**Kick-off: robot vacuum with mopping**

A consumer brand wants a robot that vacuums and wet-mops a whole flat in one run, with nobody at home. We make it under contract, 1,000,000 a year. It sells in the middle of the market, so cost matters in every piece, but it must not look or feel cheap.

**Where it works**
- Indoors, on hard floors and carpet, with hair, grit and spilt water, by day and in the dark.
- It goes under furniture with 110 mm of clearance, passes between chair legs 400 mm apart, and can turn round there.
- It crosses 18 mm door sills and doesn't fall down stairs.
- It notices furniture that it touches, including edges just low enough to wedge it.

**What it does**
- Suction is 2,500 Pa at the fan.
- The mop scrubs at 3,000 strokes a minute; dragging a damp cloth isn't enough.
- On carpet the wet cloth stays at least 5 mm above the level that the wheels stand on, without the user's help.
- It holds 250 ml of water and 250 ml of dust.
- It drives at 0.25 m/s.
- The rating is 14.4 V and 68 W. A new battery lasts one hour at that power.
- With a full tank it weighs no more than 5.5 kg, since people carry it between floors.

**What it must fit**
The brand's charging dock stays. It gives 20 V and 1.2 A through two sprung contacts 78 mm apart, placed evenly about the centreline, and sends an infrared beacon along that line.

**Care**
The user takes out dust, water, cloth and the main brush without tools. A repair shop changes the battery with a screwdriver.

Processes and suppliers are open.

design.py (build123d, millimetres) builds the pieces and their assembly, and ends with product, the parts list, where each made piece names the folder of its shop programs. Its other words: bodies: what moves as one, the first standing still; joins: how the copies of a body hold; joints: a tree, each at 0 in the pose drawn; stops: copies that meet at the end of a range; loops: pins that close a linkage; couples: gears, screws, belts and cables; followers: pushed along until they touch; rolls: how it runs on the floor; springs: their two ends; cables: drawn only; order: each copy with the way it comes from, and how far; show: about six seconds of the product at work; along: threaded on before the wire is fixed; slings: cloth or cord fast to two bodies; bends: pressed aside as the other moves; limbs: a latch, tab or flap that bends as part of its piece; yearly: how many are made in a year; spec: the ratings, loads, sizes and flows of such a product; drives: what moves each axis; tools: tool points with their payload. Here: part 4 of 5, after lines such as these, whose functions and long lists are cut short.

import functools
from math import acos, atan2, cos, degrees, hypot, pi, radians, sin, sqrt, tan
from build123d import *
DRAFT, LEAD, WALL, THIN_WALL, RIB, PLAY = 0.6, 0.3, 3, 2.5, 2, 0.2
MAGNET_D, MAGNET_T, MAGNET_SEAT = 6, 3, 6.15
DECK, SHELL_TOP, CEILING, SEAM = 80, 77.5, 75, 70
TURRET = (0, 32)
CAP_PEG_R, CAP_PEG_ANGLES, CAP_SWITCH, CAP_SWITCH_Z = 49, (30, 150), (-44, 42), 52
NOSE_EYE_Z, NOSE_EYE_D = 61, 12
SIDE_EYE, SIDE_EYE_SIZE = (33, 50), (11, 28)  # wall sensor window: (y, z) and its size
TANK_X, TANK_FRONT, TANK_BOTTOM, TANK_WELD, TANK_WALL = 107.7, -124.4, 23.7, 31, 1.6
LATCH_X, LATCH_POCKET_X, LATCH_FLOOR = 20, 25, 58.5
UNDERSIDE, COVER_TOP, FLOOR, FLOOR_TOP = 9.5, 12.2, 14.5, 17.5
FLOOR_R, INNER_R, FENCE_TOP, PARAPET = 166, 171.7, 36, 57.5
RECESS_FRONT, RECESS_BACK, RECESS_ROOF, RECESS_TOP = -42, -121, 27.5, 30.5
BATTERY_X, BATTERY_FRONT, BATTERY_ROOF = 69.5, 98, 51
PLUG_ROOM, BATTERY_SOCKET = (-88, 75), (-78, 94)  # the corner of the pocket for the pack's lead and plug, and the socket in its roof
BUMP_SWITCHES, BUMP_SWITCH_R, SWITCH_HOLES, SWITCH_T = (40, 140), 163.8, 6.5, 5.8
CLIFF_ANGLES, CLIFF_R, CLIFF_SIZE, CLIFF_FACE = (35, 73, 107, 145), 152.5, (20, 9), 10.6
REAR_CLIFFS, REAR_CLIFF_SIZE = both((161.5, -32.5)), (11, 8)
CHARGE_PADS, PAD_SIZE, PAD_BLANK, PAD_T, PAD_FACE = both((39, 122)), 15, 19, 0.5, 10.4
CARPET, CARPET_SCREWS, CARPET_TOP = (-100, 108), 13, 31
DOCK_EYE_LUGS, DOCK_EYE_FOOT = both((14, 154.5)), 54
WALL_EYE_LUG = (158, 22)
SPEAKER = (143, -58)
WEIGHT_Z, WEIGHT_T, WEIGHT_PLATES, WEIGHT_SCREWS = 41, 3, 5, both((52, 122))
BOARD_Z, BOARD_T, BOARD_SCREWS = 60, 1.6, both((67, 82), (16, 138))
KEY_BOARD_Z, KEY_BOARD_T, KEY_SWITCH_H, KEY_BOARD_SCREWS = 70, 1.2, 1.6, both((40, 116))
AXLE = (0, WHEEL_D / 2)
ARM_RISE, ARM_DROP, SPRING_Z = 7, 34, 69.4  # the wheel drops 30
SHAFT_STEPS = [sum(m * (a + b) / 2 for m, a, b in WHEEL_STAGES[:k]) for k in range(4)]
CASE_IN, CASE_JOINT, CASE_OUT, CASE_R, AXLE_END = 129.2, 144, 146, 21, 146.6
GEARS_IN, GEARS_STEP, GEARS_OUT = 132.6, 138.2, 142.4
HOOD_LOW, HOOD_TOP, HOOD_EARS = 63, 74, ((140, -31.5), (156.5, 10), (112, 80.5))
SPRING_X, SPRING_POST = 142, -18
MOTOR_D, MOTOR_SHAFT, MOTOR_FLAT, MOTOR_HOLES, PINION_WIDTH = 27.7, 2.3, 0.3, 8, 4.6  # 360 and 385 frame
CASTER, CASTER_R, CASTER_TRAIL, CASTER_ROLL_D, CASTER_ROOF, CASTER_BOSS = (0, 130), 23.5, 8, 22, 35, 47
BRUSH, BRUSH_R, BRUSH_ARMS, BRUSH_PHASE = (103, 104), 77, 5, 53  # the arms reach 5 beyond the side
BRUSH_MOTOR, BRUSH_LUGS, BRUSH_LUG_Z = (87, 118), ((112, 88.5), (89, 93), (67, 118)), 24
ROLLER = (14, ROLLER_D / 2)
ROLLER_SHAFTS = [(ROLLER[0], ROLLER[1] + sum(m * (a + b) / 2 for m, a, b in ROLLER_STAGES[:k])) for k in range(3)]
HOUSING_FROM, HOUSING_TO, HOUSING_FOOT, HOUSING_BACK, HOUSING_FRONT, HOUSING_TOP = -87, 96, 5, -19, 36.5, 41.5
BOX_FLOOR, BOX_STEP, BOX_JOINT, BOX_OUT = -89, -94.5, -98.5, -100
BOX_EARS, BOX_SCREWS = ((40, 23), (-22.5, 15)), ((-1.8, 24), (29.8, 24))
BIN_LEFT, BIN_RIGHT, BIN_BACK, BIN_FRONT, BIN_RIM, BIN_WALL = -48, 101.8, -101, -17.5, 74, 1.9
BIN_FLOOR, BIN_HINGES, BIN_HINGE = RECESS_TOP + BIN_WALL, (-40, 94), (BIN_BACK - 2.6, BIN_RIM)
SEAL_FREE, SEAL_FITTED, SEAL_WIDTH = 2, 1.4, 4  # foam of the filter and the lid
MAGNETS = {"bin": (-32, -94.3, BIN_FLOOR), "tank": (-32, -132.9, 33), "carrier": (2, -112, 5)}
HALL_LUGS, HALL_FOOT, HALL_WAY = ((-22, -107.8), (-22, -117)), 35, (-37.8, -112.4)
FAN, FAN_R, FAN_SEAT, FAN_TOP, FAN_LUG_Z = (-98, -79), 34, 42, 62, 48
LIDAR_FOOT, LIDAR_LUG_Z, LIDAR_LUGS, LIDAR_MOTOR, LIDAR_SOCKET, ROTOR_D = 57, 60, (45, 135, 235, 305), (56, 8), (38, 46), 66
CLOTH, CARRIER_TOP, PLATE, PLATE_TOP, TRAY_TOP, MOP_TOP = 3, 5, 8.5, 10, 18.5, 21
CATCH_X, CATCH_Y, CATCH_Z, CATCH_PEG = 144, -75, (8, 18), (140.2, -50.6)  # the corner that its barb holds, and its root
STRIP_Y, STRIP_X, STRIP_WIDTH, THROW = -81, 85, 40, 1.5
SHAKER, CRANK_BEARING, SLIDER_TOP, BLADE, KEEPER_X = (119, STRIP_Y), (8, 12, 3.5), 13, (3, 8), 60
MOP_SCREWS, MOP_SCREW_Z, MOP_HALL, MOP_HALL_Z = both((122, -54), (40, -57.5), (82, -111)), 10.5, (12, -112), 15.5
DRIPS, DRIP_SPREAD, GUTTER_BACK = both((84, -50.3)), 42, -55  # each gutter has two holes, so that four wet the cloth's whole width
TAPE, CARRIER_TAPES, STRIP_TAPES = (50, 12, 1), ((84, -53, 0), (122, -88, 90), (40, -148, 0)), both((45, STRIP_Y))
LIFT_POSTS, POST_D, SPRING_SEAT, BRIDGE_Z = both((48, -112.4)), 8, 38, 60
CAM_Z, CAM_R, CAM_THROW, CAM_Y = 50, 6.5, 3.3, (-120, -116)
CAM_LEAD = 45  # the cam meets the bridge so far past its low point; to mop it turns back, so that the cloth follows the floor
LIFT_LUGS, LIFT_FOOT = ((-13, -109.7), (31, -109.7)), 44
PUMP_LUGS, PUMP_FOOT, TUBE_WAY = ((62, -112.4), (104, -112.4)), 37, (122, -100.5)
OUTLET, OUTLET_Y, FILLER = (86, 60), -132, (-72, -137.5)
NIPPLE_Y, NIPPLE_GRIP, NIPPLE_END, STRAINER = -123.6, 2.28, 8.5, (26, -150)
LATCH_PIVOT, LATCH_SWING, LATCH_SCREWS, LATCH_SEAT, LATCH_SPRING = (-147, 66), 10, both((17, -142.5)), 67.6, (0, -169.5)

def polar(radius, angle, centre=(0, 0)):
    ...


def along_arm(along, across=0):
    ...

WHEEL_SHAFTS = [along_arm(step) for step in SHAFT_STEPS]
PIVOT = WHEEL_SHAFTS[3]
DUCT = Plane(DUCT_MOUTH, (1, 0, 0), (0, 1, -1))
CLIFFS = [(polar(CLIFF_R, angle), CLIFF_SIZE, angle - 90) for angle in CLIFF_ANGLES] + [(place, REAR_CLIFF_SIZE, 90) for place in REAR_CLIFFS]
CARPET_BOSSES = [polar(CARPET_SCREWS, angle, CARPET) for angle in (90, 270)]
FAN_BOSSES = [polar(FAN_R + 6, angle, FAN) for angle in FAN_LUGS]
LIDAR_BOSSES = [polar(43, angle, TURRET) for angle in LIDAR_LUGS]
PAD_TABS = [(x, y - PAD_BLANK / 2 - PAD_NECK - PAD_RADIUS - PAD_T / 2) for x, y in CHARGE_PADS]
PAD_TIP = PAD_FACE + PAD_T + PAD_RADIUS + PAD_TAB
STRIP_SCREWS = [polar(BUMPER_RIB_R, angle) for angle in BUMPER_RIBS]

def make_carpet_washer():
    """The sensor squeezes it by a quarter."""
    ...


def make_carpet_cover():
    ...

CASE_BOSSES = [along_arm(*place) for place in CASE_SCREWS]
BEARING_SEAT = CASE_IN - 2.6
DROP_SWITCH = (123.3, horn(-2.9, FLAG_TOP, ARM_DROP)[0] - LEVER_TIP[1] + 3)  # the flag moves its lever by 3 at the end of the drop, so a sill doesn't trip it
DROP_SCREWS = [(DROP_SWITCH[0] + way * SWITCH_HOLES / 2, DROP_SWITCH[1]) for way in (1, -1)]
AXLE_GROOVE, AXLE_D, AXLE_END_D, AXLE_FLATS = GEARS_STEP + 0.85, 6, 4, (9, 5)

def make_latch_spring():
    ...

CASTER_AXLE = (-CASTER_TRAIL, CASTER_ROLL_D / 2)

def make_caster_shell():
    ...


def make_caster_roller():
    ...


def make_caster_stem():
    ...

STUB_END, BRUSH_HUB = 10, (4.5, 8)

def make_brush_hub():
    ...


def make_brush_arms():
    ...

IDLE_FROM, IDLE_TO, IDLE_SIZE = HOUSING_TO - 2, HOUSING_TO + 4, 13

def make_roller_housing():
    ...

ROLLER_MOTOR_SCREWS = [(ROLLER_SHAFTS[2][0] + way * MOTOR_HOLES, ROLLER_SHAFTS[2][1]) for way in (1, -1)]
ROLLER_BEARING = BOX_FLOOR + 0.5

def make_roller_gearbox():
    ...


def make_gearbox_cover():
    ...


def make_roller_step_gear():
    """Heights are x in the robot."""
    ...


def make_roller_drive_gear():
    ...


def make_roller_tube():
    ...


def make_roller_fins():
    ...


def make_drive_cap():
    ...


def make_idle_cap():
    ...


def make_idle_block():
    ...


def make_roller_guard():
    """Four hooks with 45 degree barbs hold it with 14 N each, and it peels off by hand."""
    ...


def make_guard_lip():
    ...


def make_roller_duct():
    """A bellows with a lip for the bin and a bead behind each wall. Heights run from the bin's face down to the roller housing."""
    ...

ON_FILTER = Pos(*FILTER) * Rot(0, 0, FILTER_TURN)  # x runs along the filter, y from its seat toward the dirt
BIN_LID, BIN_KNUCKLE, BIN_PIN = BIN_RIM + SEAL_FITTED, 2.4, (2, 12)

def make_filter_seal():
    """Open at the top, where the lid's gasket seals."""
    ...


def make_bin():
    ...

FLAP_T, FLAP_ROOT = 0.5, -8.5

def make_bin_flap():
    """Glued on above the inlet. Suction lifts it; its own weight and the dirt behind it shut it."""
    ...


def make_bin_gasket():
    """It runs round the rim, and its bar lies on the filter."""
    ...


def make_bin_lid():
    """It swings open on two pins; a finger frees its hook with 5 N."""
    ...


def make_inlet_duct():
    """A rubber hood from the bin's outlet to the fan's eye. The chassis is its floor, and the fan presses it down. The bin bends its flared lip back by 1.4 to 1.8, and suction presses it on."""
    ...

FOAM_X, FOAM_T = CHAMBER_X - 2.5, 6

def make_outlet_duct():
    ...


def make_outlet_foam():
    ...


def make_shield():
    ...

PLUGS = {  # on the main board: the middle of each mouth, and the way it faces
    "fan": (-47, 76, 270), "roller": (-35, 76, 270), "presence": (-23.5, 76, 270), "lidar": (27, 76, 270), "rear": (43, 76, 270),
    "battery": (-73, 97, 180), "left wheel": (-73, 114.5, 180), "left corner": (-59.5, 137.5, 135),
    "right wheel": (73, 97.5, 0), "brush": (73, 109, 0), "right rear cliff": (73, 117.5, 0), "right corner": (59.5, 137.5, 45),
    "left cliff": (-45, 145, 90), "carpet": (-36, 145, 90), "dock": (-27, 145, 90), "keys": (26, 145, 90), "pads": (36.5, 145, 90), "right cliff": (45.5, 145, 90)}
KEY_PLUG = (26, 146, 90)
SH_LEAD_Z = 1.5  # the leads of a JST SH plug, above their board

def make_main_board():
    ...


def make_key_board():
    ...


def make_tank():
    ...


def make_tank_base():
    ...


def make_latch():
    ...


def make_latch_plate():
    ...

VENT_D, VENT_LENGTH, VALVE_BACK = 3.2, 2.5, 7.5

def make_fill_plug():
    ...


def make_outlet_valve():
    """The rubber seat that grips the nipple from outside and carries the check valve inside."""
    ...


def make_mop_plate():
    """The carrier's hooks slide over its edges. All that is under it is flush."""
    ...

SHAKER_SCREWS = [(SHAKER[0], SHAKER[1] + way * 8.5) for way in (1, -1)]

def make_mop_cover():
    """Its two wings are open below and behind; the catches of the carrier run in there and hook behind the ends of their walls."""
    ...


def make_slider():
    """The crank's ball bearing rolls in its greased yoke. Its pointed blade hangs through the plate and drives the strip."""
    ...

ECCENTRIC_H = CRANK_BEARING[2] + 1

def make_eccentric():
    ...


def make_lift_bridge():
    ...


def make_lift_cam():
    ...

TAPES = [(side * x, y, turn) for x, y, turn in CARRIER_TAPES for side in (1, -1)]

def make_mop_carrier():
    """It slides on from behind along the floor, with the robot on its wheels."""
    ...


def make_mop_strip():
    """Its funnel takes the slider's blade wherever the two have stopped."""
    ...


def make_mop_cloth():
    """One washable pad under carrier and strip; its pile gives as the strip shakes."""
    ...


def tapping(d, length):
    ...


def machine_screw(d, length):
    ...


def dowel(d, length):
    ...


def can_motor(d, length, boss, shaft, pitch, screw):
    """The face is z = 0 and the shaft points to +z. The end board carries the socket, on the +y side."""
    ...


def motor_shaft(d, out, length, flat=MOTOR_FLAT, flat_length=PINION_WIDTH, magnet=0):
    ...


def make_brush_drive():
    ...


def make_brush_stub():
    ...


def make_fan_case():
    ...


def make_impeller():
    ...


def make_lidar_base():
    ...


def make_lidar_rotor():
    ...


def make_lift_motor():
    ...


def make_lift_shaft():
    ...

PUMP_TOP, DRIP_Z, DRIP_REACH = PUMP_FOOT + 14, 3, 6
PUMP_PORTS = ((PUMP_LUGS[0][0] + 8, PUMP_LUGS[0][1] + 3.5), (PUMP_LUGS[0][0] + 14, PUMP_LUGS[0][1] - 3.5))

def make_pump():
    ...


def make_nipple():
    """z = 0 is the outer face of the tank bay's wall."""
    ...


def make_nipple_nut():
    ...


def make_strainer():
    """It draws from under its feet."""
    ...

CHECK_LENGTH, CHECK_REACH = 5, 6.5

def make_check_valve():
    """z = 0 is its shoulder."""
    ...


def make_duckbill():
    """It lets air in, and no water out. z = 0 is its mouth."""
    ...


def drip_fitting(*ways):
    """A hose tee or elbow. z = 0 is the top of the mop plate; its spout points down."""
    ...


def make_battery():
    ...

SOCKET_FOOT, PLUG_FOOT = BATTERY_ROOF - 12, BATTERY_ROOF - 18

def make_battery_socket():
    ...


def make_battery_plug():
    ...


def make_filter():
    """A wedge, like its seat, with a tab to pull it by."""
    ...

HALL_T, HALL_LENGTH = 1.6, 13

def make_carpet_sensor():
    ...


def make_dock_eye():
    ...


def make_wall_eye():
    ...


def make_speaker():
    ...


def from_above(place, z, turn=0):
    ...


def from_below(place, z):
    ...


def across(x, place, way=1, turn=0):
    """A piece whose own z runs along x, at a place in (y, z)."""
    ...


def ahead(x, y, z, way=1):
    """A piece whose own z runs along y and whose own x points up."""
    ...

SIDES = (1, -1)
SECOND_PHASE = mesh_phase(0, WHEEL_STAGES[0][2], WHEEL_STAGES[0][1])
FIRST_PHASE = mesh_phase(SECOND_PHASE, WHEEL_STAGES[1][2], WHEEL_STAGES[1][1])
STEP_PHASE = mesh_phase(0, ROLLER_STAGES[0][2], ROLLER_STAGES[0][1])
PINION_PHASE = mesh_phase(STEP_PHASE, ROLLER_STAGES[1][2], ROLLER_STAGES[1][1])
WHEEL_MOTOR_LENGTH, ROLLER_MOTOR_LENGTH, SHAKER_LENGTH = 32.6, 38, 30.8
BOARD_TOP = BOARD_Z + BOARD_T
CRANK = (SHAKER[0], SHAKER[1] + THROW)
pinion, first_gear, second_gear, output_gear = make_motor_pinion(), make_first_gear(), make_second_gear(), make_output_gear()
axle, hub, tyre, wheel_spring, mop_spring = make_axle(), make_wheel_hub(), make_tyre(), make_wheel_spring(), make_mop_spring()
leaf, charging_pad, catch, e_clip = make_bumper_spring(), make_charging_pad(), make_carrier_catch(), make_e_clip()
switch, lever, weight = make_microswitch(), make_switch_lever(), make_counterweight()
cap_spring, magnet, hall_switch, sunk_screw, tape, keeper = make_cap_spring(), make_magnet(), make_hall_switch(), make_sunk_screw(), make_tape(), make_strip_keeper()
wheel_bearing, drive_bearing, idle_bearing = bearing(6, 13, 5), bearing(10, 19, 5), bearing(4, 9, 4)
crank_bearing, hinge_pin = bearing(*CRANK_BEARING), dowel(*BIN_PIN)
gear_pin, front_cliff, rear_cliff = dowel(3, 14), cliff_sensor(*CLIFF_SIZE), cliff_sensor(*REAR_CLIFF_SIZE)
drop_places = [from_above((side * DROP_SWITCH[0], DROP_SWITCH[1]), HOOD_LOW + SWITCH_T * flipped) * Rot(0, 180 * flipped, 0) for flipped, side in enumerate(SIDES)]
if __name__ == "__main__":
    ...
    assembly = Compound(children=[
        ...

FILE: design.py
        across(BOX_STEP + 0.9, ROLLER_SHAFTS[2], -1, 90 + PINION_PHASE) * pinion,  # Motor pinion-3
        *[across(side * GEARS_IN, WHEEL_SHAFTS[2], side, ARM_RISE + FIRST_PHASE) * first_gear for side in SIDES],  # First gear
        *[across(side * GEARS_IN, WHEEL_SHAFTS[1], side, ARM_RISE + SECOND_PHASE) * second_gear for side in SIDES],  # Second gear
        *[across(side * GEARS_IN, AXLE, side, ARM_RISE) * output_gear for side in SIDES],  # Output gear
        *[across(side * (CASE_IN + 1.1), place, side) * gear_pin for side in SIDES for place in WHEEL_SHAFTS[1:3]],  # Gear pin
        *[across(0, AXLE, side, ARM_RISE) * axle for side in SIDES],  # Axle
        *[across(0, AXLE, side, ARM_RISE) * hub for side in SIDES],  # Wheel hub
        *[across(0, AXLE, side) * tyre for side in SIDES],  # Tyre
        *[across(side * BEARING_SEAT, AXLE, side) * wheel_bearing[0] for side in SIDES],  # Wheel bearing inner
        *[across(side * BEARING_SEAT, AXLE, side) * wheel_bearing[1] for side in SIDES],  # Wheel bearing outer
        *[across(side * (GEARS_OUT + PLAY), AXLE, side) * idle_bearing[0] for side in SIDES],  # End bearing inner
        *[across(side * (GEARS_OUT + PLAY), AXLE, side) * idle_bearing[1] for side in SIDES],  # End bearing outer
        *[across(side * (AXLE_GROOVE + 0.02), AXLE, side, 90) * e_clip for side in SIDES],  # Axle clip
        *[across(side * CASE_OUT, place, side) * tapping(2.2, 9.5) for side in SIDES for place in CASE_BOSSES],  # Case screw
        *[from_above((side * x, y), PIVOT[1] + 2) * tapping(2.9, 9.5) for side in SIDES for x, y in HOOD_EARS],  # Hood screw
        *[ahead(side * SPRING_X, SPRING_POST, SPRING_Z) * wheel_spring for side in SIDES],  # Wheel spring
        *[place * switch for place in drop_places],  # Drop switch
        *[place * lever for place in drop_places],  # Drop lever
        *[from_above((side * x, y), HOOD_LOW + SWITCH_T) * tapping(2, 12) for side in SIDES for x, y in DROP_SCREWS],  # Drop switch screw
        Pos(*CASTER) * make_caster_shell(),  # Caster shell-1
        Pos(*CASTER) * make_caster_stem(),  # Caster stem-1
        Pos(*CASTER) * across(0, CASTER_AXLE) * make_caster_roller(),  # Caster roller-1
        Pos(*CASTER) * across(-12, CASTER_AXLE) * dowel(3, 24),  # Caster pin-1
        from_above(CASTER, CASTER_BOSS + 0.12, 90) * e_clip,  # Stem clip-1
        Location() * make_brush_drive(),  # Brush drive-1
        Pos(*BRUSH) * make_brush_stub(),  # Brush stub-1
        Pos(*BRUSH) * make_brush_hub(),  # Brush hub-1
        Pos(*BRUSH) * Rot(0, 0, BRUSH_PHASE) * make_brush_arms(),  # Brush arms-1
        from_below(BRUSH, BRUSH_HUB[1]) * tapping(2.9, 9.5),  # Brush screw-1
        *[from_above(place, BRUSH_LUG_Z + 2) * tapping(2.9, 9.5) for place in BRUSH_LUGS],  # Brush drive screw
        Location() * make_roller_housing(),  # Roller housing-1
        Location() * make_roller_gearbox(),  # Roller gearbox-1
        Location() * make_gearbox_cover(),  # Gearbox cover-1
        Location() * make_roller_guard(),  # Roller guard-1
        Location() * make_guard_lip(),  # Guard lip-1
        across(HOUSING_FROM, ROLLER_SHAFTS[2], -1, 180) * can_motor(MOTOR_D, ROLLER_MOTOR_LENGTH, 10, MOTOR_SHAFT, MOTOR_HOLES, 2.5),  # Roller motor-1
        across(HOUSING_FROM, ROLLER_SHAFTS[2], -1, 90 + PINION_PHASE) * motor_shaft(MOTOR_SHAFT, 11.2, ROLLER_MOTOR_LENGTH),  # Roller motor shaft-1
        *[across(BOX_FLOOR, place, -1) * machine_screw(2.5, 5) for place in ROLLER_MOTOR_SCREWS],  # Roller motor screw
        across(0, ROLLER_SHAFTS[1], 1, 90 + STEP_PHASE) * make_roller_step_gear(),  # Roller step gear-1
        across(0, ROLLER, 1, 90) * make_roller_drive_gear(),  # Roller drive gear-1
        across(HOUSING_FROM + 0.8, ROLLER_SHAFTS[1], -1) * gear_pin,  # Step gear pin-1
        across(ROLLER_BEARING, ROLLER) * drive_bearing[0],  # Drive bearing inner-1
        across(ROLLER_BEARING, ROLLER) * drive_bearing[1],  # Drive bearing outer-1
        *[across(BOX_OUT, place, -1) * tapping(2.2, 6.5) for place in BOX_SCREWS],  # Gearbox cover screw
        *[across(BOX_FLOOR, place, -1) * tapping(2.2, 6.5) for place in BOX_EARS],  # Gearbox screw
        across(0, ROLLER) * make_roller_tube(),  # Roller tube-1
        across(0, ROLLER) * make_roller_fins(),  # Roller fins-1
        across(0, ROLLER) * make_drive_cap(),  # Drive cap-1
        across(0, ROLLER) * make_idle_cap(),  # Idle cap-1
        across(0, ROLLER) * make_idle_block(),  # Idle block-1
        across(IDLE_FROM + 0.2, ROLLER) * idle_bearing[0],  # Idle bearing inner-1
        across(IDLE_FROM + 0.2, ROLLER) * idle_bearing[1],  # Idle bearing outer-1
        DUCT.location * make_roller_duct(),  # Roller duct-1
        Location() * make_bin(),  # Bin-1
        Location() * make_bin_lid(),  # Bin lid-1
        *[across(x - BIN_PIN[1] / 2, BIN_HINGE) * hinge_pin for x in BIN_HINGES],  # Bin pin
        Pos(0, 0, BIN_LID - SEAL_FREE) * make_bin_gasket(),  # Bin gasket-1
        DUCT.location * Pos(0, 0, -BIN_WALL - FLAP_T) * make_bin_flap(),  # Bin flap-1
        ON_FILTER * make_filter(),  # Filter-1
        ON_FILTER * Pos(0, SEAL_FITTED, BIN_FLOOR) * Rot(90 + DRAFT, 0, 0) * make_filter_seal(),  # Filter seal-1
        *[Pos(*place) * magnet for place in MAGNETS.values()],  # Magnet
        *[place * hall_switch for place in (*(from_above(lug, HALL_FOOT) for lug in HALL_LUGS), from_below(MOP_HALL, MOP_HALL_Z))],  # Hall switch
        *[place * tapping(2.2, 6.5) for place in (*(from_above(lug, HALL_FOOT + HALL_T) for lug in HALL_LUGS), from_below(MOP_HALL, MOP_HALL_Z - HALL_T))],  # Hall screw
        Location() * make_inlet_duct(),  # Inlet duct-1
        Location() * make_fan_case(),  # Fan-1
        Pos(*FAN) * make_impeller(),  # Impeller-1
        *[from_above(place, FAN_LUG_Z + 2) * tapping(2.9, 9.5) for place in FAN_BOSSES],  # Fan screw
        Location() * make_outlet_duct(),  # Outlet duct-1
        across(FOAM_X - FOAM_T, (0, 0)) * make_outlet_foam(),  # Outlet foam-1
        Location() * make_lidar_base(),  # Lidar base-1
        Pos(*TURRET) * Rot(0, 0, 40) * make_lidar_rotor(),  # Lidar rotor-1
        *[from_above(place, LIDAR_LUG_Z + 2) * tapping(2.9, 9.5) for place in LIDAR_BOSSES],  # Lidar screw
        Location() * make_tank(),  # Tank-1
        Location() * make_tank_base(),  # Tank base-1
        Location() * make_latch(),  # Latch-1
        Location() * make_latch_plate(),  # Latch plate-1
        from_above(LATCH_SPRING, LATCH_FLOOR) * make_latch_spring(),  # Latch spring-1
        *[from_above(place, LATCH_SEAT + 1.8) * tapping(2.2, 6.5) for place in LATCH_SCREWS],  # Latch screw
        from_above(FILLER, SEAM - 2.2) * make_fill_plug(),  # Fill plug-1
        ahead(OUTLET[0], OUTLET_Y, OUTLET[1]) * make_outlet_valve(),  # Outlet valve-1
        ahead(OUTLET[0], OUTLET_Y - VALVE_BACK, OUTLET[1]) * make_check_valve(),  # Check valve-1
        from_above(FILLER, SEAM - 2.21) * make_duckbill(),  # Duckbill-1
        from_above(STRAINER, TANK_BOTTOM + TANK_WALL) * make_strainer(),  # Strainer-1
        ahead(OUTLET[0], NIPPLE_Y, OUTLET[1]) * make_nipple(),  # Nipple-1
        ahead(OUTLET[0], NIPPLE_Y + NIPPLE_GRIP, OUTLET[1]) * make_nipple_nut(),  # Nipple nut-1
        Location() * make_pump(),  # Pump-1
        *[from_above(place, PUMP_FOOT + 1.6) * tapping(2.2, 6.5) for place in PUMP_LUGS],  # Pump screw
        Location() * make_mop_plate(),  # Mop plate-1
        from_above(DRIPS[0], PLATE_TOP) * drip_fitting(1, -1),  # Drip tee-1
        from_above(DRIPS[1], PLATE_TOP) * drip_fitting(1),  # Drip elbow-1
        Location() * make_mop_cover(),  # Mop cover-1
        *[from_below(place, MOP_SCREW_Z) * tapping(2.2, 6.5) for place in MOP_SCREWS],  # Mop screw
        Location() * make_slider(),  # Slider-1
        from_above(SHAKER, PLATE_TOP + 0.5) * make_eccentric(),  # Eccentric-1
        from_above(CRANK, PLATE_TOP + 0.5) * crank_bearing[0],  # Crank bearing inner-1
        from_above(CRANK, PLATE_TOP + 0.5) * crank_bearing[1],  # Crank bearing outer-1
        from_below(SHAKER, MOP_TOP) * Rot(0, 0, -90) * can_motor(24.4, SHAKER_LENGTH, 6.4, 2, 8.5, 3),  # Mop motor-1
        from_below(SHAKER, MOP_TOP) * Rot(0, 0, 180) * motor_shaft(2, 10.5, SHAKER_LENGTH, 0.5, ECCENTRIC_H),  # Mop motor shaft-1
        *[from_below(place, TRAY_TOP) * machine_screw(3, 6) for place in SHAKER_SCREWS],  # Mop motor screw
        *[from_above(place, MOP_TOP) * mop_spring for place in LIFT_POSTS],  # Mop spring
        Location() * make_lift_bridge(),  # Lift bridge-1
        *[from_above(place, BRIDGE_Z + WALL) * tapping(2.9, 9.5) for place in LIFT_POSTS],  # Bridge screw
        Location() * make_lift_motor(),  # Lift motor-1
        ahead(0, CAM_Y[0], CAM_Z) * Rot(0, 0, CAM_LEAD) * make_lift_shaft(),  # Lift shaft-1
        ahead(0, CAM_Y[0], CAM_Z) * Rot(0, 0, CAM_LEAD) * make_lift_cam(),  # Lift cam-1
        *[from_above(place, LIFT_FOOT + 1.6) * tapping(2.2, 6.5) for place in LIFT_LUGS],  # Lift motor screw
        Location() * make_mop_carrier(),  # Mop carrier-1
        *[Pos(0, 0, sum(CATCH_Z) / 2) * Rot(0, turn, 0) * catch for turn in (0, 180)],  # Carrier catch
        *[Pos(side * KEEPER_X, STRIP_Y) * keeper for side in SIDES],  # Strip keeper
        Location() * make_mop_strip(),  # Mop strip-1
        Location() * make_mop_cloth(),  # Mop cloth-1
        *[from_above((x, y), CLOTH, turn) * tape for x, y, turn in TAPES],  # Carrier tape
        *[from_above(place, CLOTH) * tape for place in STRIP_TAPES],  # Strip tape
        Location() * make_battery(),  # Battery-1
        Pos(*BATTERY_SOCKET) * make_battery_socket(),  # Battery socket-1
        Pos(*BATTERY_SOCKET) * make_battery_plug(),  # Battery plug-1
        *[Pos(0, 0, WEIGHT_Z + WEIGHT_T * k) * weight for k in range(WEIGHT_PLATES)],  # Counterweight
        *[from_above(place, WEIGHT_Z + WEIGHT_T * WEIGHT_PLATES) * tapping(2.9, 22) for place in WEIGHT_SCREWS],  # Weight screw
        Pos(0, 0, BOARD_Z) * make_main_board(),  # Main board-1
        Location() * make_shield(),  # Shield-1
        *[from_above(place, BOARD_TOP + 1) * tapping(2.9, 9.5) for place in BOARD_SCREWS],  # Board screw
        Pos(0, 0, KEY_BOARD_Z) * make_key_board(),  # Key board-1
        *[from_below(place, KEY_BOARD_Z) * tapping(2.2, 6.5) for place in KEY_BOARD_SCREWS],  # Key board screw
        *[from_above(place, 0, turn) * front_cliff for place, _, turn in CLIFFS[:4]],  # Cliff sensor
        *[from_above(place, 0, -turn * side) * rear_cliff for (place, _, turn), side in zip(CLIFFS[4:], SIDES)],  # Rear cliff sensor
        *[from_above(place, PAD_FACE) * charging_pad for place in CHARGE_PADS],  # Charging pad
        from_above(CARPET, FLOOR_TOP) * make_carpet_washer(),  # Carpet washer-1
        from_above(CARPET, FLOOR_TOP + 1.5) * make_carpet_sensor(),  # Carpet sensor-1
        from_above(CARPET, CARPET_TOP) * make_carpet_cover(),  # Carpet cover-1
        *[from_above(place, CARPET_TOP + 2) * tapping(2.2, 6.5) for place in CARPET_BOSSES],  # Carpet screw
        Location() * make_dock_eye(),  # Dock receiver-1
        *[from_above(place, DOCK_EYE_FOOT + 1.6) * tapping(2.2, 6.5) for place in DOCK_EYE_LUGS],  # Receiver screw
        Location() * make_wall_eye(),  # Wall sensor-1
        from_above(WALL_EYE_LUG, FENCE_TOP + 1.6) * tapping(2.2, 6.5),  # Wall sensor screw-1
        from_above(SPEAKER, RECESS_TOP) * make_speaker(),  # Speaker-1
    ])


# ---------------------------------------------------------------- the product
def made(material, finish, *names, **words):
    return {name: {"folder": name.lower().replace(" ", "_"), "material": material, "finish": finish, **words} for name in names}


def standard(size, *names):
    return {name: {"bought": size} for name in names}


def unit(name, material, finish, grams, **words):
    return {"bought": name, "material": material, "finish": finish, "grams": grams, **words}


def face_threads(d, pitch, spacing):
    return [{"male": False, "d": d, "pitch": pitch, "from": [way * spacing, 0, 0], "to": [way * spacing, 0, -4]} for way in (1, -1)]


def copies(name, last, first=1):
    return [f"{name}-{k}" for k in range(first, last + 1)]


def one(*names, number=1):
    return [f"{name}-{number}" for name in names]


def put(what, way=None, travel=40, **words):
    return {"put": what, **({"from": list(way), "travel": travel} if way else {}), **words}


def hinge(name, on, moves, at, axis, **words):
    return {"name": name, "type": "hinge", "on": on, "moves": moves, "at": list(at), "axis": list(axis), **words}


def slide(name, on, moves, at, axis, travel, **words):
    return {"name": name, "type": "slide", "on": on, "moves": moves, "at": list(at), "axis": list(axis), "range": list(travel), **words}


def meshes(follows, drive, stage, *between):
    return {"follows": follows, "drive": drive, "ratio": -stage[2] / stage[1], "between": list(between)}


UP, DOWN, RIGHT, LEFT, FORE, AFT = (0, 0, 1), (0, 0, -1), (1, 0, 0), (-1, 0, 0), (0, 1, 0), (0, -1, 0)
WHITE, GREY, DARK, ORANGE, IVORY = "#f2f2f2 plastic", "#b4b7ba plastic", "#2b2d30 plastic", "#f0501e plastic", "#e8e2d0 plastic"
WHEEL_MOTOR = "RS-360 brushed DC motor 14.4 V 6 W, 4,500 rpm, with Hall encoder"
ROLLER_MOTOR = "RS-385 brushed DC motor 14.4 V 15 W, 10,500 rpm"
MOP_MOTOR = "RF-370 brushed DC motor 12 V 3 W, 3,000 rpm"
BRUSH_DRIVE = "side brush gear motor 14.4 V 2 W, 330 rpm"
LIFT_DRIVE = "worm gear motor 12 V 1 W, 30 rpm, with end switches"
BLOWER = "brushless fan motor 14.4 V 35 W with impeller, scroll and driver, 2,500 Pa"
LIDAR = "triangulation lidar 5 V 2 W, 300 rpm, with belt drive motor"
LEVER_SWITCH = "subminiature microswitch 5 V with leaf lever"
WHEELS = (("right", "Right", 1, 1), ("left", "Left", -1, 2))  # name, prefix of its pieces, side, number of its copies
CLIFF_SENSORS = copies("Cliff sensor", len(CLIFF_ANGLES)) + copies("Rear cliff sensor", 2)
HOOK_SWING, LEAF_SWING, FLAP_SWING, BIN_LIFT = 4.5, 3, 60, 50


def wheel_steps(name, prefix, side, n):
    out, inward = (side, 0, 0), (-side, 0, 0)
    return {"group": f"{name} arm", "steps": [
        put(one(f"{prefix} gear case")),
        put(one("Wheel bearing outer", "Wheel bearing inner", number=n), out),
        put(copies("Gear pin", 2 * n, 2 * n - 1), out),
        {"group": f"{name} motor", "steps": [put(one("Wheel motor", "Wheel motor shaft", number=n)), put(one("Motor pinion", number=n), out)]},
        put([f"@{name} motor"], inward, 50),
        put(copies("Wheel motor screw", 2 * n, 2 * n - 1), out),
        {"group": f"{name} wheel", "steps": [put(one("Wheel hub", number=n)), put(one("Tyre", number=n), out), put(one("Axle", number=n), inward, 50)]},
        put([f"@{name} wheel"], inward, 50),
        put(one("Output gear", number=n), out),
        put(one("Axle clip", number=n), DOWN, 8),
        put(one("First gear", number=n), out),
        put(one("Second gear", number=n), out),
        {"group": f"{name} cover", "steps": [put(one(f"{prefix} case cover")), put(one("End bearing outer", "End bearing inner", number=n), inward)]},
        put([f"@{name} cover"], out),
        put(copies("Case screw", 3 * n, 3 * n - 2), out)]}


LEADS, HOSE = [f"{colour} rubber" for colour in ("red", "black", "yellow", "white", "blue", "green")], ["clear"]


def plug(name, aside=0, high=2.4):
    """Where a lead leaves a socket of the main board, and its way."""
    x, y, facing = PLUGS[name]
    return (*polar(aside, facing + 90, (x, y)), BOARD_TOP + high), (*polar(1, facing), 0)


def cable(finishes, d, start, way, end, on="frame", riding=1):
    """A bundle of leads, or one hose. start, end: a point and the way it runs there. The last `riding` points move with the body `on`."""
    points = [Vector(point) for point in (start[0], *way, end[0])]
    bends = [(b - a) / (b - a).length ** 2 + (c - b) / (c - b).length ** 2 for a, b, c in zip(points, points[1:], points[2:])]
    tangents = [Vector(tangent).normalized() for tangent in (start[1], *bends, end[1])]
    bodies = ["frame"] * (len(points) - riding) + [on] * riding
    count, leads = len(finishes), []
    spread = d / 2 / sin(pi / count) if count > 1 else 0
    for k, finish in enumerate(finishes):
        side, through = tangents[0].cross(Vector(0.01, 0, 1)).rotate(Axis((0, 0, 0), tangents[0]), 360 * k / count), []
        for body, point, tangent in zip(bodies, points, tangents):
            side = (side - tangent * side.dot(tangent)).normalized()
            through.append([body, list(point + side * spread), list(tangent)])
        leads.append({"d": d, "finish": finish, "through": through})
    return leads


def hall_run(k):
    """The way of a Hall switch's lead, under the lidar and over the fan."""
    return [(x - 1.6 * k, y, z) for x, y, z in ((-22.3, 70, 60), (-22.3, 63, 55.6), (-22.5, 53, 54.8), (-24, 38, 51.5), (-30, 10, 51.5), (-47, -7, 54), (-62, -30, 66), (-66, -80, 70), (-64, -101, 63))]


# Rails: 14.4 V, 8 A from the pack through a 12 A fuse, a shunt and the main switch; 5 V, 2 A from a step-down converter that the power key or the dock starts; 3.3 V, 0.5 A from a regulator;
# 20 V, 1.2 A from the pads through a 2 A fuse to a BQ24650 charger (1 A, 16.8 V). The controller reads the pack's current, and turns the fan down to keep within the rail.
# Wheel motors: a DRV8870 each, limited to 0.6 A; their cables also serve the Hall encoders. Lift motor: a DRV8870, 0.33 A; its cable also serves its end switches.
# Roller motor: Si4162DY with gate driver and shunt, 3 A. Side brush and mop motor (14.4 V, each with shunt and resettable fuse), pump and lidar motor (5 V): an AO3400A each. Each has the cable of its name.
# Fan: its own driver, 14.4 V 2.5 A, with speed and tacho lines. Lidar: switched 5 V, and a serial line to the processor module. Speaker: PAM8302. Keys and light arc: the key board's cable.
# Cliff and wall sensors, and the carpet sensor behind its amplifier, go to the controller's analogue inputs; bumper, drop and turret switches, Hall switches and dock receiver go to its digital ones.
# There is no brake and no stop button: any key, a drop switch or a cliff sensor stops the drives, and the main switch cuts them all.
# Only the battery's plug is drawn, and hoses end at the tips of their barbs
HALL_TIPS = [(x - HALL_LENGTH, y, HALL_FOOT + HALL_T) for x, y in HALL_LUGS] + [(MOP_HALL[0] - HALL_LENGTH, MOP_HALL[1], MOP_HALL_Z - HALL_T)]
CABLES = [
    *cable(HOSE, 2.2, ((OUTLET[0], NIPPLE_Y + NIPPLE_END, OUTLET[1]), FORE), [(83.5, -108.5, 61.5), (77, -105.5, 62), (71.5, -107, 58)], ((*PUMP_PORTS[0], PUMP_TOP), DOWN)),  # suction tube
    *cable(HOSE, 2.2, ((*PUMP_PORTS[1], PUMP_TOP), UP), [(78, -116, 60), (87, -114, 66), (106, -108, 60), (120, -102, 42), (122, -101, 25), (116, -99.5, 15.5), (107, -93, 15), (104, -81, 16), (103.5, -62, 14), (99, -52.5, 13)],
           ((DRIPS[0][0] + DRIP_REACH, DRIPS[0][1], PLATE_TOP + DRIP_Z), LEFT), "mop", 7),  # pressure tube
    *cable(LEADS[:4], 1.6, ((-68.5, 79, 42), LEFT), [(-74.5, 79, 39.5), (-77.5, 78.5, 32), (-78, 78, 25), (-78, 80.3, 19), (-78, 86, 16.5), (-78, 91.7, 19), (-78, 94, 25), *((*BATTERY_SOCKET, z) for z in (PLUG_FOOT, SOCKET_FOOT, BATTERY_ROOF, BATTERY_ROOF + WALL)),
           (-80.5, 93.7, 61), (-87, 93.3, 63.5), (-97, 93, 62.5), (-104, 100, 62), (-99, 108.5, 63), (-90, 106, 64.5), (-83, 99, 64.6)], (plug("battery", high=3)[0], RIGHT)),  # battery: it parts at plug and socket, with slack to reach them below the robot
    *cable(LEADS[:2], 1.3, plug("roller"), [(-35.6, 62, 58), (-29, 51, 53.5), (-13, 45, 54), (5, 33, 54), (0, 13, 54), (-22, 4, 54), (-38, -4, 57), (-45, 0, 63)],
           ((HOUSING_FROM + ROLLER_MOTOR_LENGTH + 4.1, ROLLER[0] - 5, ROLLER_SHAFTS[2][1] + 9), FORE), "roller housing"),  # roller motor, with a loop that lets its module drop out
    *cable(LEADS[:4], 0.9, plug("lidar"), [(34, 64, 65)], ((LIDAR_SOCKET[0], LIDAR_SOCKET[1] + 4, 64.5), AFT)),  # lidar
    *cable(LEADS[:4], 1.3, plug("fan"), [(-49.5, 64, 62), (-60, 58.5, 58), (-82, 55, 57), (-92, 46, 58), (-94, 30, 66), (-94, 10, 69), (-91, -30, 67)], ((FAN[0] + 9, FAN[1] + 16, FAN_TOP + 3.5), AFT)),  # fan
    *cable(LEADS[:2], 0.9, plug("brush"), [(83, 109, 59)], ((BRUSH_MOTOR[0], BRUSH_MOTOR[1] - 8, 47), DOWN)),  # side brush
    *cable(LEADS[:5], 1, plug("right wheel", -2), [(85, 92, 59), (91, 83, 50)], ((CASE_IN - 36.7, *along_arm(SHAFT_STEPS[3] + 11)), AFT), "right arm"),  # right wheel motor
    *cable(LEADS[:5], 1, plug("left wheel", 2), [(-86, 112, 60), (-97, 101, 54), (-95, 82, 51)], ((36.7 - CASE_IN, *along_arm(SHAFT_STEPS[3] + 11)), AFT), "left arm"),  # left wheel motor
    *cable(LEADS[:2], 0.7, plug("right wheel", 4), [(92, 88, 62), (100, 57, 60), (106, 36, 66)], ((DROP_SWITCH[0] - 5.4, DROP_SWITCH[1] - 5, HOOD_LOW + 2.9), RIGHT)),  # right drop switch
    *cable(LEADS[:2], 0.7, plug("left wheel", -4), [(-88, 114, 67), (-101, 96, 70), (-102, 55, 67), (-108, 40, 66)], ((5.4 - DROP_SWITCH[0], DROP_SWITCH[1] - 5, HOOD_LOW + 2.9), LEFT)),  # left drop switch
    *cable(LEADS[:2], 0.8, plug("rear", -5), [(45, 64, 62), (76, 62, 61), (100, 68, 65), (142, 73, 68), (151, 56, 69), (150, 15, 67), (147, -27, 64), (144, -46, 54)], ((SPEAKER[0], SPEAKER[1] + 5, RECESS_TOP + 9), DOWN)),  # speaker
    *cable(LEADS[:2], 0.8, plug("rear", -2.5), [(54, 61, 59), (81, 53, 59), (94, 43, 62), (107, 34, 65), (136, 24, 66), (137, 18, 65), (136, -28, 66), (134, -79, 61), (121, -103, 52), (111, -110, 47)], ((PUMP_LUGS[1][0] - 4, PUMP_LUGS[1][1], PUMP_FOOT + 7), LEFT)),  # pump
    *cable(LEADS[:2], 0.8, plug("rear"), [(55, 60, 63), (81, 53, 62), (95, 42, 65), (104, 35, 67), (133, 30, 70), (136, 17, 71), (134, -31, 69), (129, -54, 62), (128, -67, 58)], ((SHAKER[0] + 9, SHAKER[1] + 5, MOP_TOP + SHAKER_LENGTH + 4.1), AFT), "mop"),  # mop motor
    *cable(LEADS[:4], 0.7, plug("rear", 3.5), [(53, 64, 64), (76, 55, 64), (97, 46, 68), (109, 38, 71), (136, 22, 68), (136, 15, 68), (136, -30, 68), (125, -72, 68), (119, -97, 63), (98, -107, 56), (74, -107, 52), (49, -105, 53), (36, -106, 52)], ((26, LIFT_LUGS[0][1], CAM_Z), LEFT)),  # lift motor
    *cable(LEADS[:3], 0.7, plug("right rear cliff"), [(95, 106, 67), (120, 77, 70), (144, 71, 71), (151, 51, 71), (150, 15, 71), (151, -22, 67), (155, -31, 58), (159, -34, 44)], ((*REAR_CLIFFS[0], 27), DOWN)),  # right rear cliff
    *cable(LEADS[:3], 0.7, plug("left corner", 2.5), [(-70, 140, 64), (-82, 136, 65), (-103, 104, 68), (-116, 70, 71), (-129, 42, 72), (-136, 18, 72), (-138, -24, 68), (-145, -31.5, 60), (-157, -32.5, 44)], ((*REAR_CLIFFS[1], 27), DOWN)),  # left rear cliff
    *cable(LEADS[:3], 0.7, plug("left corner"), [(-69, 142, 63), (-84, 137, 59), (-110, 106, 49), (-121, 92, 39)], ((*CLIFFS[3][0], 27), DOWN)),  # left corner cliff
    *cable(LEADS[:2], 0.7, plug("left corner", -2.5), [(-71, 143, 60), (-82, 135, 54), (-98, 109, 44), (-109, 100, 40)], ((*polar(BUMP_SWITCH_R - 6, BUMP_SWITCHES[1]), FENCE_TOP + 2.9), (*polar(1, BUMP_SWITCHES[1]), 0))),  # left bumper switch
    *cable(LEADS[:3], 0.7, plug("right corner", -2.5), [(70, 140, 64), (83, 136, 64), (108, 107, 64), (132, 84, 66), (144, 73, 66), (148, 53, 65), (147, 47, 65)], ((152.2, SIDE_EYE[0], SIDE_EYE[1] + 15.3), RIGHT)),  # wall sensor
    *cable(LEADS[:3], 0.7, plug("right corner"), [(70, 142, 62), (84, 137, 58), (110, 106, 50), (121, 92, 40)], ((*CLIFFS[0][0], 27), DOWN)),  # right corner cliff

    *cable(LEADS[:2], 0.7, plug("right corner", 2.5), [(68, 143, 61), (82, 137, 56), (100, 109, 48), (111, 99, 41)], ((*polar(BUMP_SWITCH_R - 6, BUMP_SWITCHES[0]), FENCE_TOP + 2.9), (*polar(1, BUMP_SWITCHES[0]), 0))),  # right bumper switch
    *cable(LEADS[:3], 0.7, plug("left cliff"), [(-45, 153, 57), (-45, 151, 43)], ((*CLIFFS[2][0], 27), DOWN)),  # left cliff
    *cable(LEADS[:3], 0.7, plug("right cliff"), [(45, 153, 57), (45, 151, 43)], ((*CLIFFS[1][0], 27), DOWN)),  # right cliff
    *cable(LEADS[:2], 0.7, plug("carpet"), [(-40, 152, 59), (-52, 146, 51), (-74, 123, 50), (-92, 111, 45)], ((CARPET[0] + 3, CARPET[1], FLOOR_TOP + 17.5), DOWN)),  # carpet sensor
    *cable(LEADS[:3], 0.7, plug("dock", high=SH_LEAD_Z), [(-23, 152, 63)], ((-9, DOCK_EYE_LUGS[0][1] + 1, NOSE_EYE_Z + 1), RIGHT)),  # dock receiver, on the only three-pin JST SH plug
    *cable(LEADS[:1], 1.2, plug("pads", -1), [(37, 156, 56), (38, 151, 41), (39, 137, 39), (39, 119, 36)], ((*PAD_TABS[0], PAD_TIP), DOWN)),  # right pad
    *cable(LEADS[1:2], 1.2, plug("pads", 1), [(35, 155, 55), (30, 147, 39), (25, 137, 39), (10, 120, 39), (-22, 108, 38), (-36, 110, 35)], ((*PAD_TABS[1], PAD_TIP), DOWN)),  # left pad
    *cable(LEADS[:6], 0.6, plug("keys", high=SH_LEAD_Z), [(24, 152, 65), (14, 157, 69.5), (-10, 157.5, 70), (-30, 156.5, 70), (-38, 153.5, 70.5), (-38.5, 149.5, 72.5), (-31, 148.5, 73), (0, 150, 73), (17, 152, 73), (23, 151, 73)],
           ((*KEY_PLUG[:2], KEY_BOARD_Z + KEY_BOARD_T + SH_LEAD_Z), AFT)),  # key board, with a loop that is plugged in before the top shell goes on
    *cable(LEADS[:2], 0.7, plug("presence", 3), [(-20.5, 70, 60), (-20.5, 63, 55.6), (-21, 53, 55.3), (-29, 34, 55), (-37, 29, 55), (-43, 31.5, 55)], ((CAP_SWITCH[0], CAP_SWITCH[1] - 6, CAP_SWITCH_Z + 2.9), FORE)),  # turret switch
    *cable(LEADS[:3], 0.6, plug("presence", 1), [*hall_run(0), (-54, -104.7, 47), (-46, -104.6, 42), (-40.5, -106, 37.5)], (HALL_TIPS[0], RIGHT)),  # bin's Hall switch
    *cable(LEADS[:3], 0.6, plug("presence", -1), [*hall_run(1), (-55, -104.9, 51), (-45, -105, 46), (-39, -109, 42), (-39, -115, 38.5)], (HALL_TIPS[1], RIGHT)),  # tank's Hall switch
    *cable(LEADS[:3], 0.6, plug("presence", -3), [*hall_run(2), (-55, -105.1, 55), (-43, -106, 50), (*HALL_WAY, 34), (*HALL_WAY, 20), (-30, -112, 14)], (HALL_TIPS[2], RIGHT), "mop", 3),  # carrier's Hall switch
    *cable(HOSE, 2.2, ((DRIPS[0][0] - DRIP_REACH, DRIPS[0][1], PLATE_TOP + DRIP_Z), LEFT), [], ((DRIPS[1][0] + DRIP_REACH, DRIPS[1][1], PLATE_TOP + DRIP_Z), LEFT), "mop", 2),  # cross tube
    *cable(HOSE, 2, ((OUTLET[0] - CHECK_REACH, OUTLET_Y - VALVE_BACK - CHECK_LENGTH / 2, OUTLET[1]), LEFT), [(62, -146, 50)], ((STRAINER[0] + 9, STRAINER[1], TANK_BOTTOM + TANK_WALL + 5.2), LEFT), "tank", 3),  # dip tube
]

product = {
    "name": "Robot vacuum with lifting, vibrating mop",
    "yearly": 1000000,
    "pieces": {
        **made("PC-ABS", WHITE, "Chassis", "Bottom cover", "Top shell", "Bumper", "Bumper strip", "Turret cap", "Right side panel", "Left side panel", "Right hood", "Left hood", "Mop carrier", "Mop strip", "Strip keeper"),
        **made("ABS", WHITE, "Carpet cover"),
        **made("PC-ABS", "#e4e6ea plastic", "Front panel", "Lid"),
        **made("PC-ABS", DARK, "Right gear case", "Left gear case", "Right case cover", "Left case cover", "Wheel hub", "Mop cover", "Mop plate"),
        **made("ABS", DARK, "Roller tube"),
        **made("galvanised steel DX51D", "zinc steel", "Counterweight"),
        **made("PC-ABS", GREY, "Roller housing", "Roller gearbox", "Gearbox cover", "Roller guard", "Drive cap", "Idle cap"),
        **made("PC-ABS", ORANGE, "Carrier catch"),
        **made("PC", "clear", "Bin", "Bin lid", "Latch plate"),
        **made("PC", "#b9b2d2 plastic", "Tank", "Tank base"),
        **made("PC", "#9fd8f2 plastic", "Light guide"),
        **made("PC", "black plastic", "Nose window", "Side window"),
        **made("PP", "#dfe3e3 plastic", "Shield"),
        **made("acetal (POM)", IVORY, "Motor pinion", "Second gear", "Roller drive gear", "Caster shell", "Slider", "Lift bridge"),
        **made("acetal (POM)", DARK, "Idle block"),
        **made("acetal (POM)", ORANGE, "Latch"),
        **made("PA6", IVORY, "First gear", "Output gear", "Roller step gear", "Eccentric", "Lift cam", "Brush hub"),
        **made("PA6", DARK, "Caster roller"),
        **made("TPU", "black rubber", "Tyre"),
        **made("TPE", "#3a3c40 rubber", "Brush arms", "Inlet duct", "Outlet duct"),
        **made("TPE", "#e8391c rubber", "Roller fins"),
        **made("silicone", "#a9acb0 rubber", "Key strip", "Fill plug", "Outlet valve"),
        **made("silicone", "black rubber", "Roller duct"),
        **made("rubber EPDM", "black rubber", "Guard lip", "Carpet washer", "Bin flap"),
        **made("foam", "black", "Outlet foam", "Filter seal", "Bin gasket"),
        **made("fabric", "#8d96a3", "Mop cloth"),
        **made("cold-heading steel C10C", "zinc steel", "Axle", "Caster stem"),
        **made("spring steel", "steel", "Wheel spring"),
        **made("stainless spring steel 301", "stainless steel", "Mop spring", "Latch spring", "Cap spring"),
        **made("stainless spring steel 301", "stainless steel", "Bumper spring", flexible=True),
        **made("brass C260", "nickel", "Charging pad"),
        **made("FR4", "green", "Main board", "Key board"),
        **standard("TAPPING 2.9x22", "Weight screw"),  # those at the mop and the tank are stainless, the rest zinc-plated
        **standard("TAPPING 2.9x13", "Shell screw"),
        **standard("TAPPING 2.9x9.5", "Side screw", "Cover screw", "Hood screw", "Brush screw", "Brush drive screw", "Fan screw", "Lidar screw", "Bridge screw", "Board screw"),
        **standard("TAPPING 2.2x9.5", "Case screw"),
        **standard("TAPPING 2x12", "Switch screw", "Drop switch screw"),
        **standard("TAPPING 2x10", "Cap switch screw"),
        **standard("TAPPING 2.2x6.5", "Mop screw", "Hall screw", "Spring screw", "Gearbox cover screw", "Gearbox screw", "Latch screw", "Pump screw", "Lift motor screw", "Key board screw", "Carpet screw", "Receiver screw", "Wall sensor screw"),
        **standard("ISO7045 M2.5x5", "Wheel motor screw", "Roller motor screw"),  # all motor screws have a locking patch
        **standard("ISO7045 M3x6", "Mop motor screw"),
        **standard("ISO4035 M5", "Nipple nut"),
        **standard("ISO2338 3x14", "Gear pin", "Step gear pin"),  # each is shut in between blind holes of its case and cover
        **standard("DIN6799 3.2", "Axle clip", "Stem clip"),
        **standard("BEARING 686", "Wheel bearing inner", "Wheel bearing outer"),
        **standard("BEARING 6800", "Drive bearing inner", "Drive bearing outer"),
        **standard("BEARING 684", "Idle bearing inner", "Idle bearing outer", "End bearing inner", "End bearing outer"),
        **standard(f"MAGNET {MAGNET_D}x{MAGNET_T}", "Magnet"),
        **{name: unit("shielded miniature ball bearing MR128ZZ, 8 x 12 x 3.5", "stainless steel 420", "steel", 0.5) for name in ("Crank bearing inner", "Crank bearing outer")},
        "Strip screw": unit("countersunk tapping screw ISO 7050 ST2.2 x 9.5", "steel", "zinc steel", 0.2, threads=[{"male": True, "d": 2.2, "pitch": -0.8, "from": [0, 0, -1], "to": [0, 0, -9.5]}]),
        "Bin pin": unit("hinge pin 2 x 12, knurled at one end", "stainless steel 304", "stainless steel", 0.3),
        "Caster pin": unit("axle pin 3 x 24, knurled at one end", "stainless steel 304", "stainless steel", 1.3),
        "Wheel motor": unit(WHEEL_MOTOR, "steel", "zinc steel", 62, threads=face_threads(2.5, 0.45, MOTOR_HOLES)),
        "Wheel motor shaft": unit(WHEEL_MOTOR, "steel", "steel", 3),
        "Roller motor": unit(ROLLER_MOTOR, "steel", "zinc steel", 80, threads=face_threads(2.5, 0.45, MOTOR_HOLES)),
        "Roller motor shaft": unit(ROLLER_MOTOR, "steel", "steel", 2),
        "Mop motor": unit(MOP_MOTOR, "steel", "zinc steel", 50, threads=face_threads(3, 0.5, 8.5)),
        "Mop motor shaft": unit(MOP_MOTOR, "steel", "steel", 1),
        "Brush drive": unit(BRUSH_DRIVE, "ABS", GREY, 68),
        "Brush stub": unit(BRUSH_DRIVE, "acetal (POM)", IVORY, 2),
        "Lift motor": unit(LIFT_DRIVE, "steel", "zinc steel", 16),
        "Lift shaft": unit(LIFT_DRIVE, "steel", "steel", 1),
        "Fan": unit(BLOWER, "PBT-GF30", DARK, 130),
        "Impeller": unit(BLOWER, "PBT-GF30", GREY, 30),
        "Lidar base": unit(LIDAR, "ABS", DARK, 125),
        "Lidar rotor": unit(LIDAR, "ABS", "#e8431a plastic", 75),
        "Pump": unit("peristaltic pump 5 V 1 W, 50 kPa", "acetal (POM)", IVORY, 28),
        "Nipple": unit("M5 bulkhead hose nipple for 1.5 mm tube", "acetal (POM)", IVORY, 0.3, threads=[{"male": True, "d": 5, "pitch": 0.8, "from": [0, 0, 0], "to": [0, 0, 5.5]}]),
        "Strainer": unit("suction strainer with a 120-mesh stainless screen", "silicone", "#a9acb0 rubber", 0.6),
        "Check valve": unit("elbow check valve for 1.5 mm tube, opening at 5 kPa", "PP", IVORY, 0.3),
        "Duckbill": unit("duckbill valve for a 3 mm nipple, opening at 1 kPa", "silicone", "#a9acb0 rubber", 0.1),
        **{name: unit("hook-and-loop tape 50 x 12, hook side self-adhesive, loop side to sew on", "fabric", "white", 0.3) for name in ("Carrier tape", "Strip tape")},
        "Drip tee": unit("hose tee for 1.5 mm tube", "PP", IVORY, 0.2),
        "Drip elbow": unit("hose elbow for 1.5 mm tube", "PP", IVORY, 0.2),
        "Battery": unit("lithium-ion battery pack 4S2P 18650, 14.4 V 5200 mAh, with protection board and thermistor", "ABS", DARK, 420),
        "Battery socket": unit("Micro-Fit 3.0 panel connector, 4 pins, with its leads to the board", "PA6", "black plastic", 2),
        "Battery plug": unit("Micro-Fit 3.0 latching connector, 4 contacts, on the pack's lead", "PA6", "black plastic", 1),
        "Filter": unit("washable pleated E11 filter cartridge 144 x 42 x 11", "ABS", "white", 32),
        "Hall switch": unit("magnetic Hall switch 3.3 V, 1.5 mT, potted with its leads", "PBT-GF30", "black plastic", 0.5),
        "Cliff sensor": unit("infrared cliff sensor 3.3 V", "PC", "black plastic", 4),
        "Rear cliff sensor": unit("narrow infrared cliff sensor 3.3 V", "PC", "black plastic", 2),
        "Carpet sensor": unit("ultrasonic carpet sensor 5 V, 300 kHz", "aluminium", "aluminium", 5),
        "Dock receiver": unit("infrared dock receiver 3.3 V", "PC", "black plastic", 5),
        "Wall sensor": unit("infrared wall sensor 3.3 V", "PC", "black plastic", 5),
        **{name: unit(LEVER_SWITCH, "PBT-GF30", "black plastic", 0.7) for name in ("Bumper switch", "Drop switch", "Cap switch")},
        **{name: unit(LEVER_SWITCH, "stainless spring steel 301", "stainless steel", 0.1, flexible=True) for name in ("Switch lever", "Drop lever", "Cap lever")},
        "Speaker": unit("loudspeaker 28 mm, 8 ohm 2 W, with self-adhesive rim gasket", "ABS", "black plastic", 12),
        "Vent mesh": unit("self-adhesive polyester vent mesh", "fabric", "black", 1),
    },
    "bodies": {
        "frame": one("Chassis"),
        **{f"{name} arm": one(f"{prefix} gear case", f"{prefix} case cover") + one("Wheel motor", "Wheel bearing outer", "End bearing outer", number=n) + copies("Gear pin", 2 * n, 2 * n - 1)
           + copies("Wheel motor screw", 2 * n, 2 * n - 1) + copies("Case screw", 3 * n, 3 * n - 2) for name, prefix, _, n in WHEELS},
        **{f"{name} wheel": one("Axle", "Wheel hub", "Tyre", "Output gear", "Wheel bearing inner", "End bearing inner", "Axle clip", number=n) for name, _, _, n in WHEELS},
        **{f"{name} second gear": one("Second gear", number=n) for name, _, _, n in WHEELS},
        **{f"{name} first gear": one("First gear", number=n) for name, _, _, n in WHEELS},
        **{f"{name} rotor": one("Wheel motor shaft", "Motor pinion", number=n) for name, _, _, n in WHEELS},
        "caster": one("Caster shell", "Caster stem", "Caster pin", "Stem clip"),
        "caster roller": one("Caster roller"),
        "side brush": one("Brush stub", "Brush hub", "Brush arms", "Brush screw"),
        "roller housing": one("Roller housing", "Roller gearbox", "Gearbox cover", "Roller guard", "Guard lip", "Roller motor", "Step gear pin", "Drive bearing outer", "Idle block", "Idle bearing outer")
        + copies("Roller motor screw", 2) + copies("Gearbox cover screw", 2) + copies("Gearbox screw", 2),
        "roller": one("Roller tube", "Roller fins", "Drive cap", "Idle cap", "Roller drive gear", "Drive bearing inner", "Idle bearing inner"),
        "roller step gear": one("Roller step gear"),
        "roller rotor": ["Roller motor shaft-1", "Motor pinion-3"],
        "impeller": one("Impeller"),
        "lidar rotor": one("Lidar rotor"),
        "bumper": one("Bumper", "Bumper strip", "Nose window", "Side window") + copies("Strip screw", len(STRIP_SCREWS)),
        "lid": one("Lid"),
        "turret cap": one("Turret cap"),
        "bin": one("Bin", "Bin flap", "Filter", "Filter seal", "Magnet") + copies("Bin pin", 2),
        "bin lid": one("Bin lid", "Bin gasket"),
        "tank": one("Tank", "Tank base", "Latch plate", "Latch spring", "Fill plug", "Duckbill", "Outlet valve", "Check valve", "Strainer") + copies("Latch screw", 2) + ["Magnet-2"],
        "latch": one("Latch"),
        "mop": one("Mop plate", "Drip tee", "Drip elbow", "Mop cover", "Mop motor", "Lift bridge", "Mop carrier", "Mop cloth") + copies("Mop screw", len(MOP_SCREWS)) + copies("Mop motor screw", 2) + copies("Bridge screw", 2)
        + copies("Carrier catch", 2) + copies("Strip keeper", 2) + copies("Carrier tape", len(TAPES)) + one("Magnet", "Hall switch", "Hall screw", number=3),
        "slider": one("Slider"),
        "mop strip": one("Mop strip") + copies("Strip tape", 2),
        "mop eccentric": one("Mop motor shaft", "Eccentric", "Crank bearing inner"),
        "crank roller": one("Crank bearing outer"),
        "lift cam": one("Lift shaft", "Lift cam"),
    },
    "joins": [
        ["Front panel-1", "Top shell-1", "snap"], ["Vent mesh-1", "Left side panel-1", "glue"], ["Nose window-1", "Bumper-1", "weld"], ["Side window-1", "Bumper-1", "weld"],
        *[join for _, prefix, _, n in WHEELS for join in (
            [f"Tyre-{n}", f"Wheel hub-{n}", "overmould"], [f"Motor pinion-{n}", f"Wheel motor shaft-{n}", "press"], [f"Wheel bearing outer-{n}", f"{prefix} gear case-1", "press"],
            [f"End bearing outer-{n}", f"{prefix} case cover-1", "press"], [f"End bearing inner-{n}", f"Axle-{n}", "press"],
            [f"Gear pin-{2 * n - 1}", f"{prefix} gear case-1", "press"], [f"Gear pin-{2 * n}", f"{prefix} gear case-1", "press"])],
        ["Caster stem-1", "Caster shell-1", "press"], ["Caster pin-1", "Caster shell-1", "press"], ["Brush arms-1", "Brush hub-1", "overmould"],
        ["Motor pinion-3", "Roller motor shaft-1", "press"], ["Step gear pin-1", "Roller gearbox-1", "press"], ["Drive bearing outer-1", "Roller gearbox-1", "press"], ["Drive bearing inner-1", "Roller drive gear-1", "press"],
        ["Roller fins-1", "Roller tube-1", "overmould"], ["Drive cap-1", "Roller tube-1", "weld"], ["Idle cap-1", "Roller tube-1", "weld"],
        ["Idle bearing inner-1", "Idle cap-1", "press"], ["Idle bearing outer-1", "Idle block-1", "press"],
        ["Roller guard-1", "Roller housing-1", "snap"], ["Guard lip-1", "Roller guard-1", "glue"],
        ["Roller duct-1", "Chassis-1", "press"],  # a grommet at each end; the lower one sits in the roller housing, and the folds give
        *[[pin, "Bin-1", "press"] for pin in copies("Bin pin", 2)], ["Bin flap-1", "Bin-1", "glue"], ["Bin gasket-1", "Bin lid-1", "glue"],
        ["Filter seal-1", "Filter-1", "glue"], ["Outlet duct-1", "Fan-1", "press"], ["Outlet foam-1", "Outlet duct-1", "press"],
        ["Tank base-1", "Tank-1", "weld"], ["Fill plug-1", "Tank-1", "press"], ["Outlet valve-1", "Tank-1", "press"], ["Strainer-1", "Tank base-1", "press"], ["Speaker-1", "Chassis-1", "glue"],
        ["Check valve-1", "Outlet valve-1", "press"], ["Duckbill-1", "Fill plug-1", "press"], ["Crank bearing inner-1", "Eccentric-1", "press"],
        *[[magnet, host, "glue"] for magnet, host in zip(copies("Magnet", 3), one("Bin", "Tank base", "Mop carrier"))],
        *[[sensor, "Chassis-1", "snap"] for sensor in CLIFF_SENSORS],
        ["Battery socket-1", "Chassis-1", "snap"], ["Battery plug-1", "Battery socket-1", "press"],
        ["Drip tee-1", "Mop plate-1", "press"], ["Drip elbow-1", "Mop plate-1", "press"], ["Eccentric-1", "Mop motor shaft-1", "press"], ["Lift cam-1", "Lift shaft-1", "press"],
        *[join for catch in copies("Carrier catch", 2) for join in ([catch, "Mop carrier-1", "weld"], [catch, "Mop cover-1", "snap"])],
        *[[keeper, "Mop carrier-1", "weld"] for keeper in copies("Strip keeper", 2)],
        # the cloth peels off for washing between the two halves of each tape
        *[join for name, count, host in (("Carrier tape", len(TAPES), "Mop carrier-1"), ("Strip tape", 2, "Mop strip-1")) for tape in copies(name, count) for join in ([tape, host, "glue"], [tape, "Mop cloth-1", "sew"])],
    ],
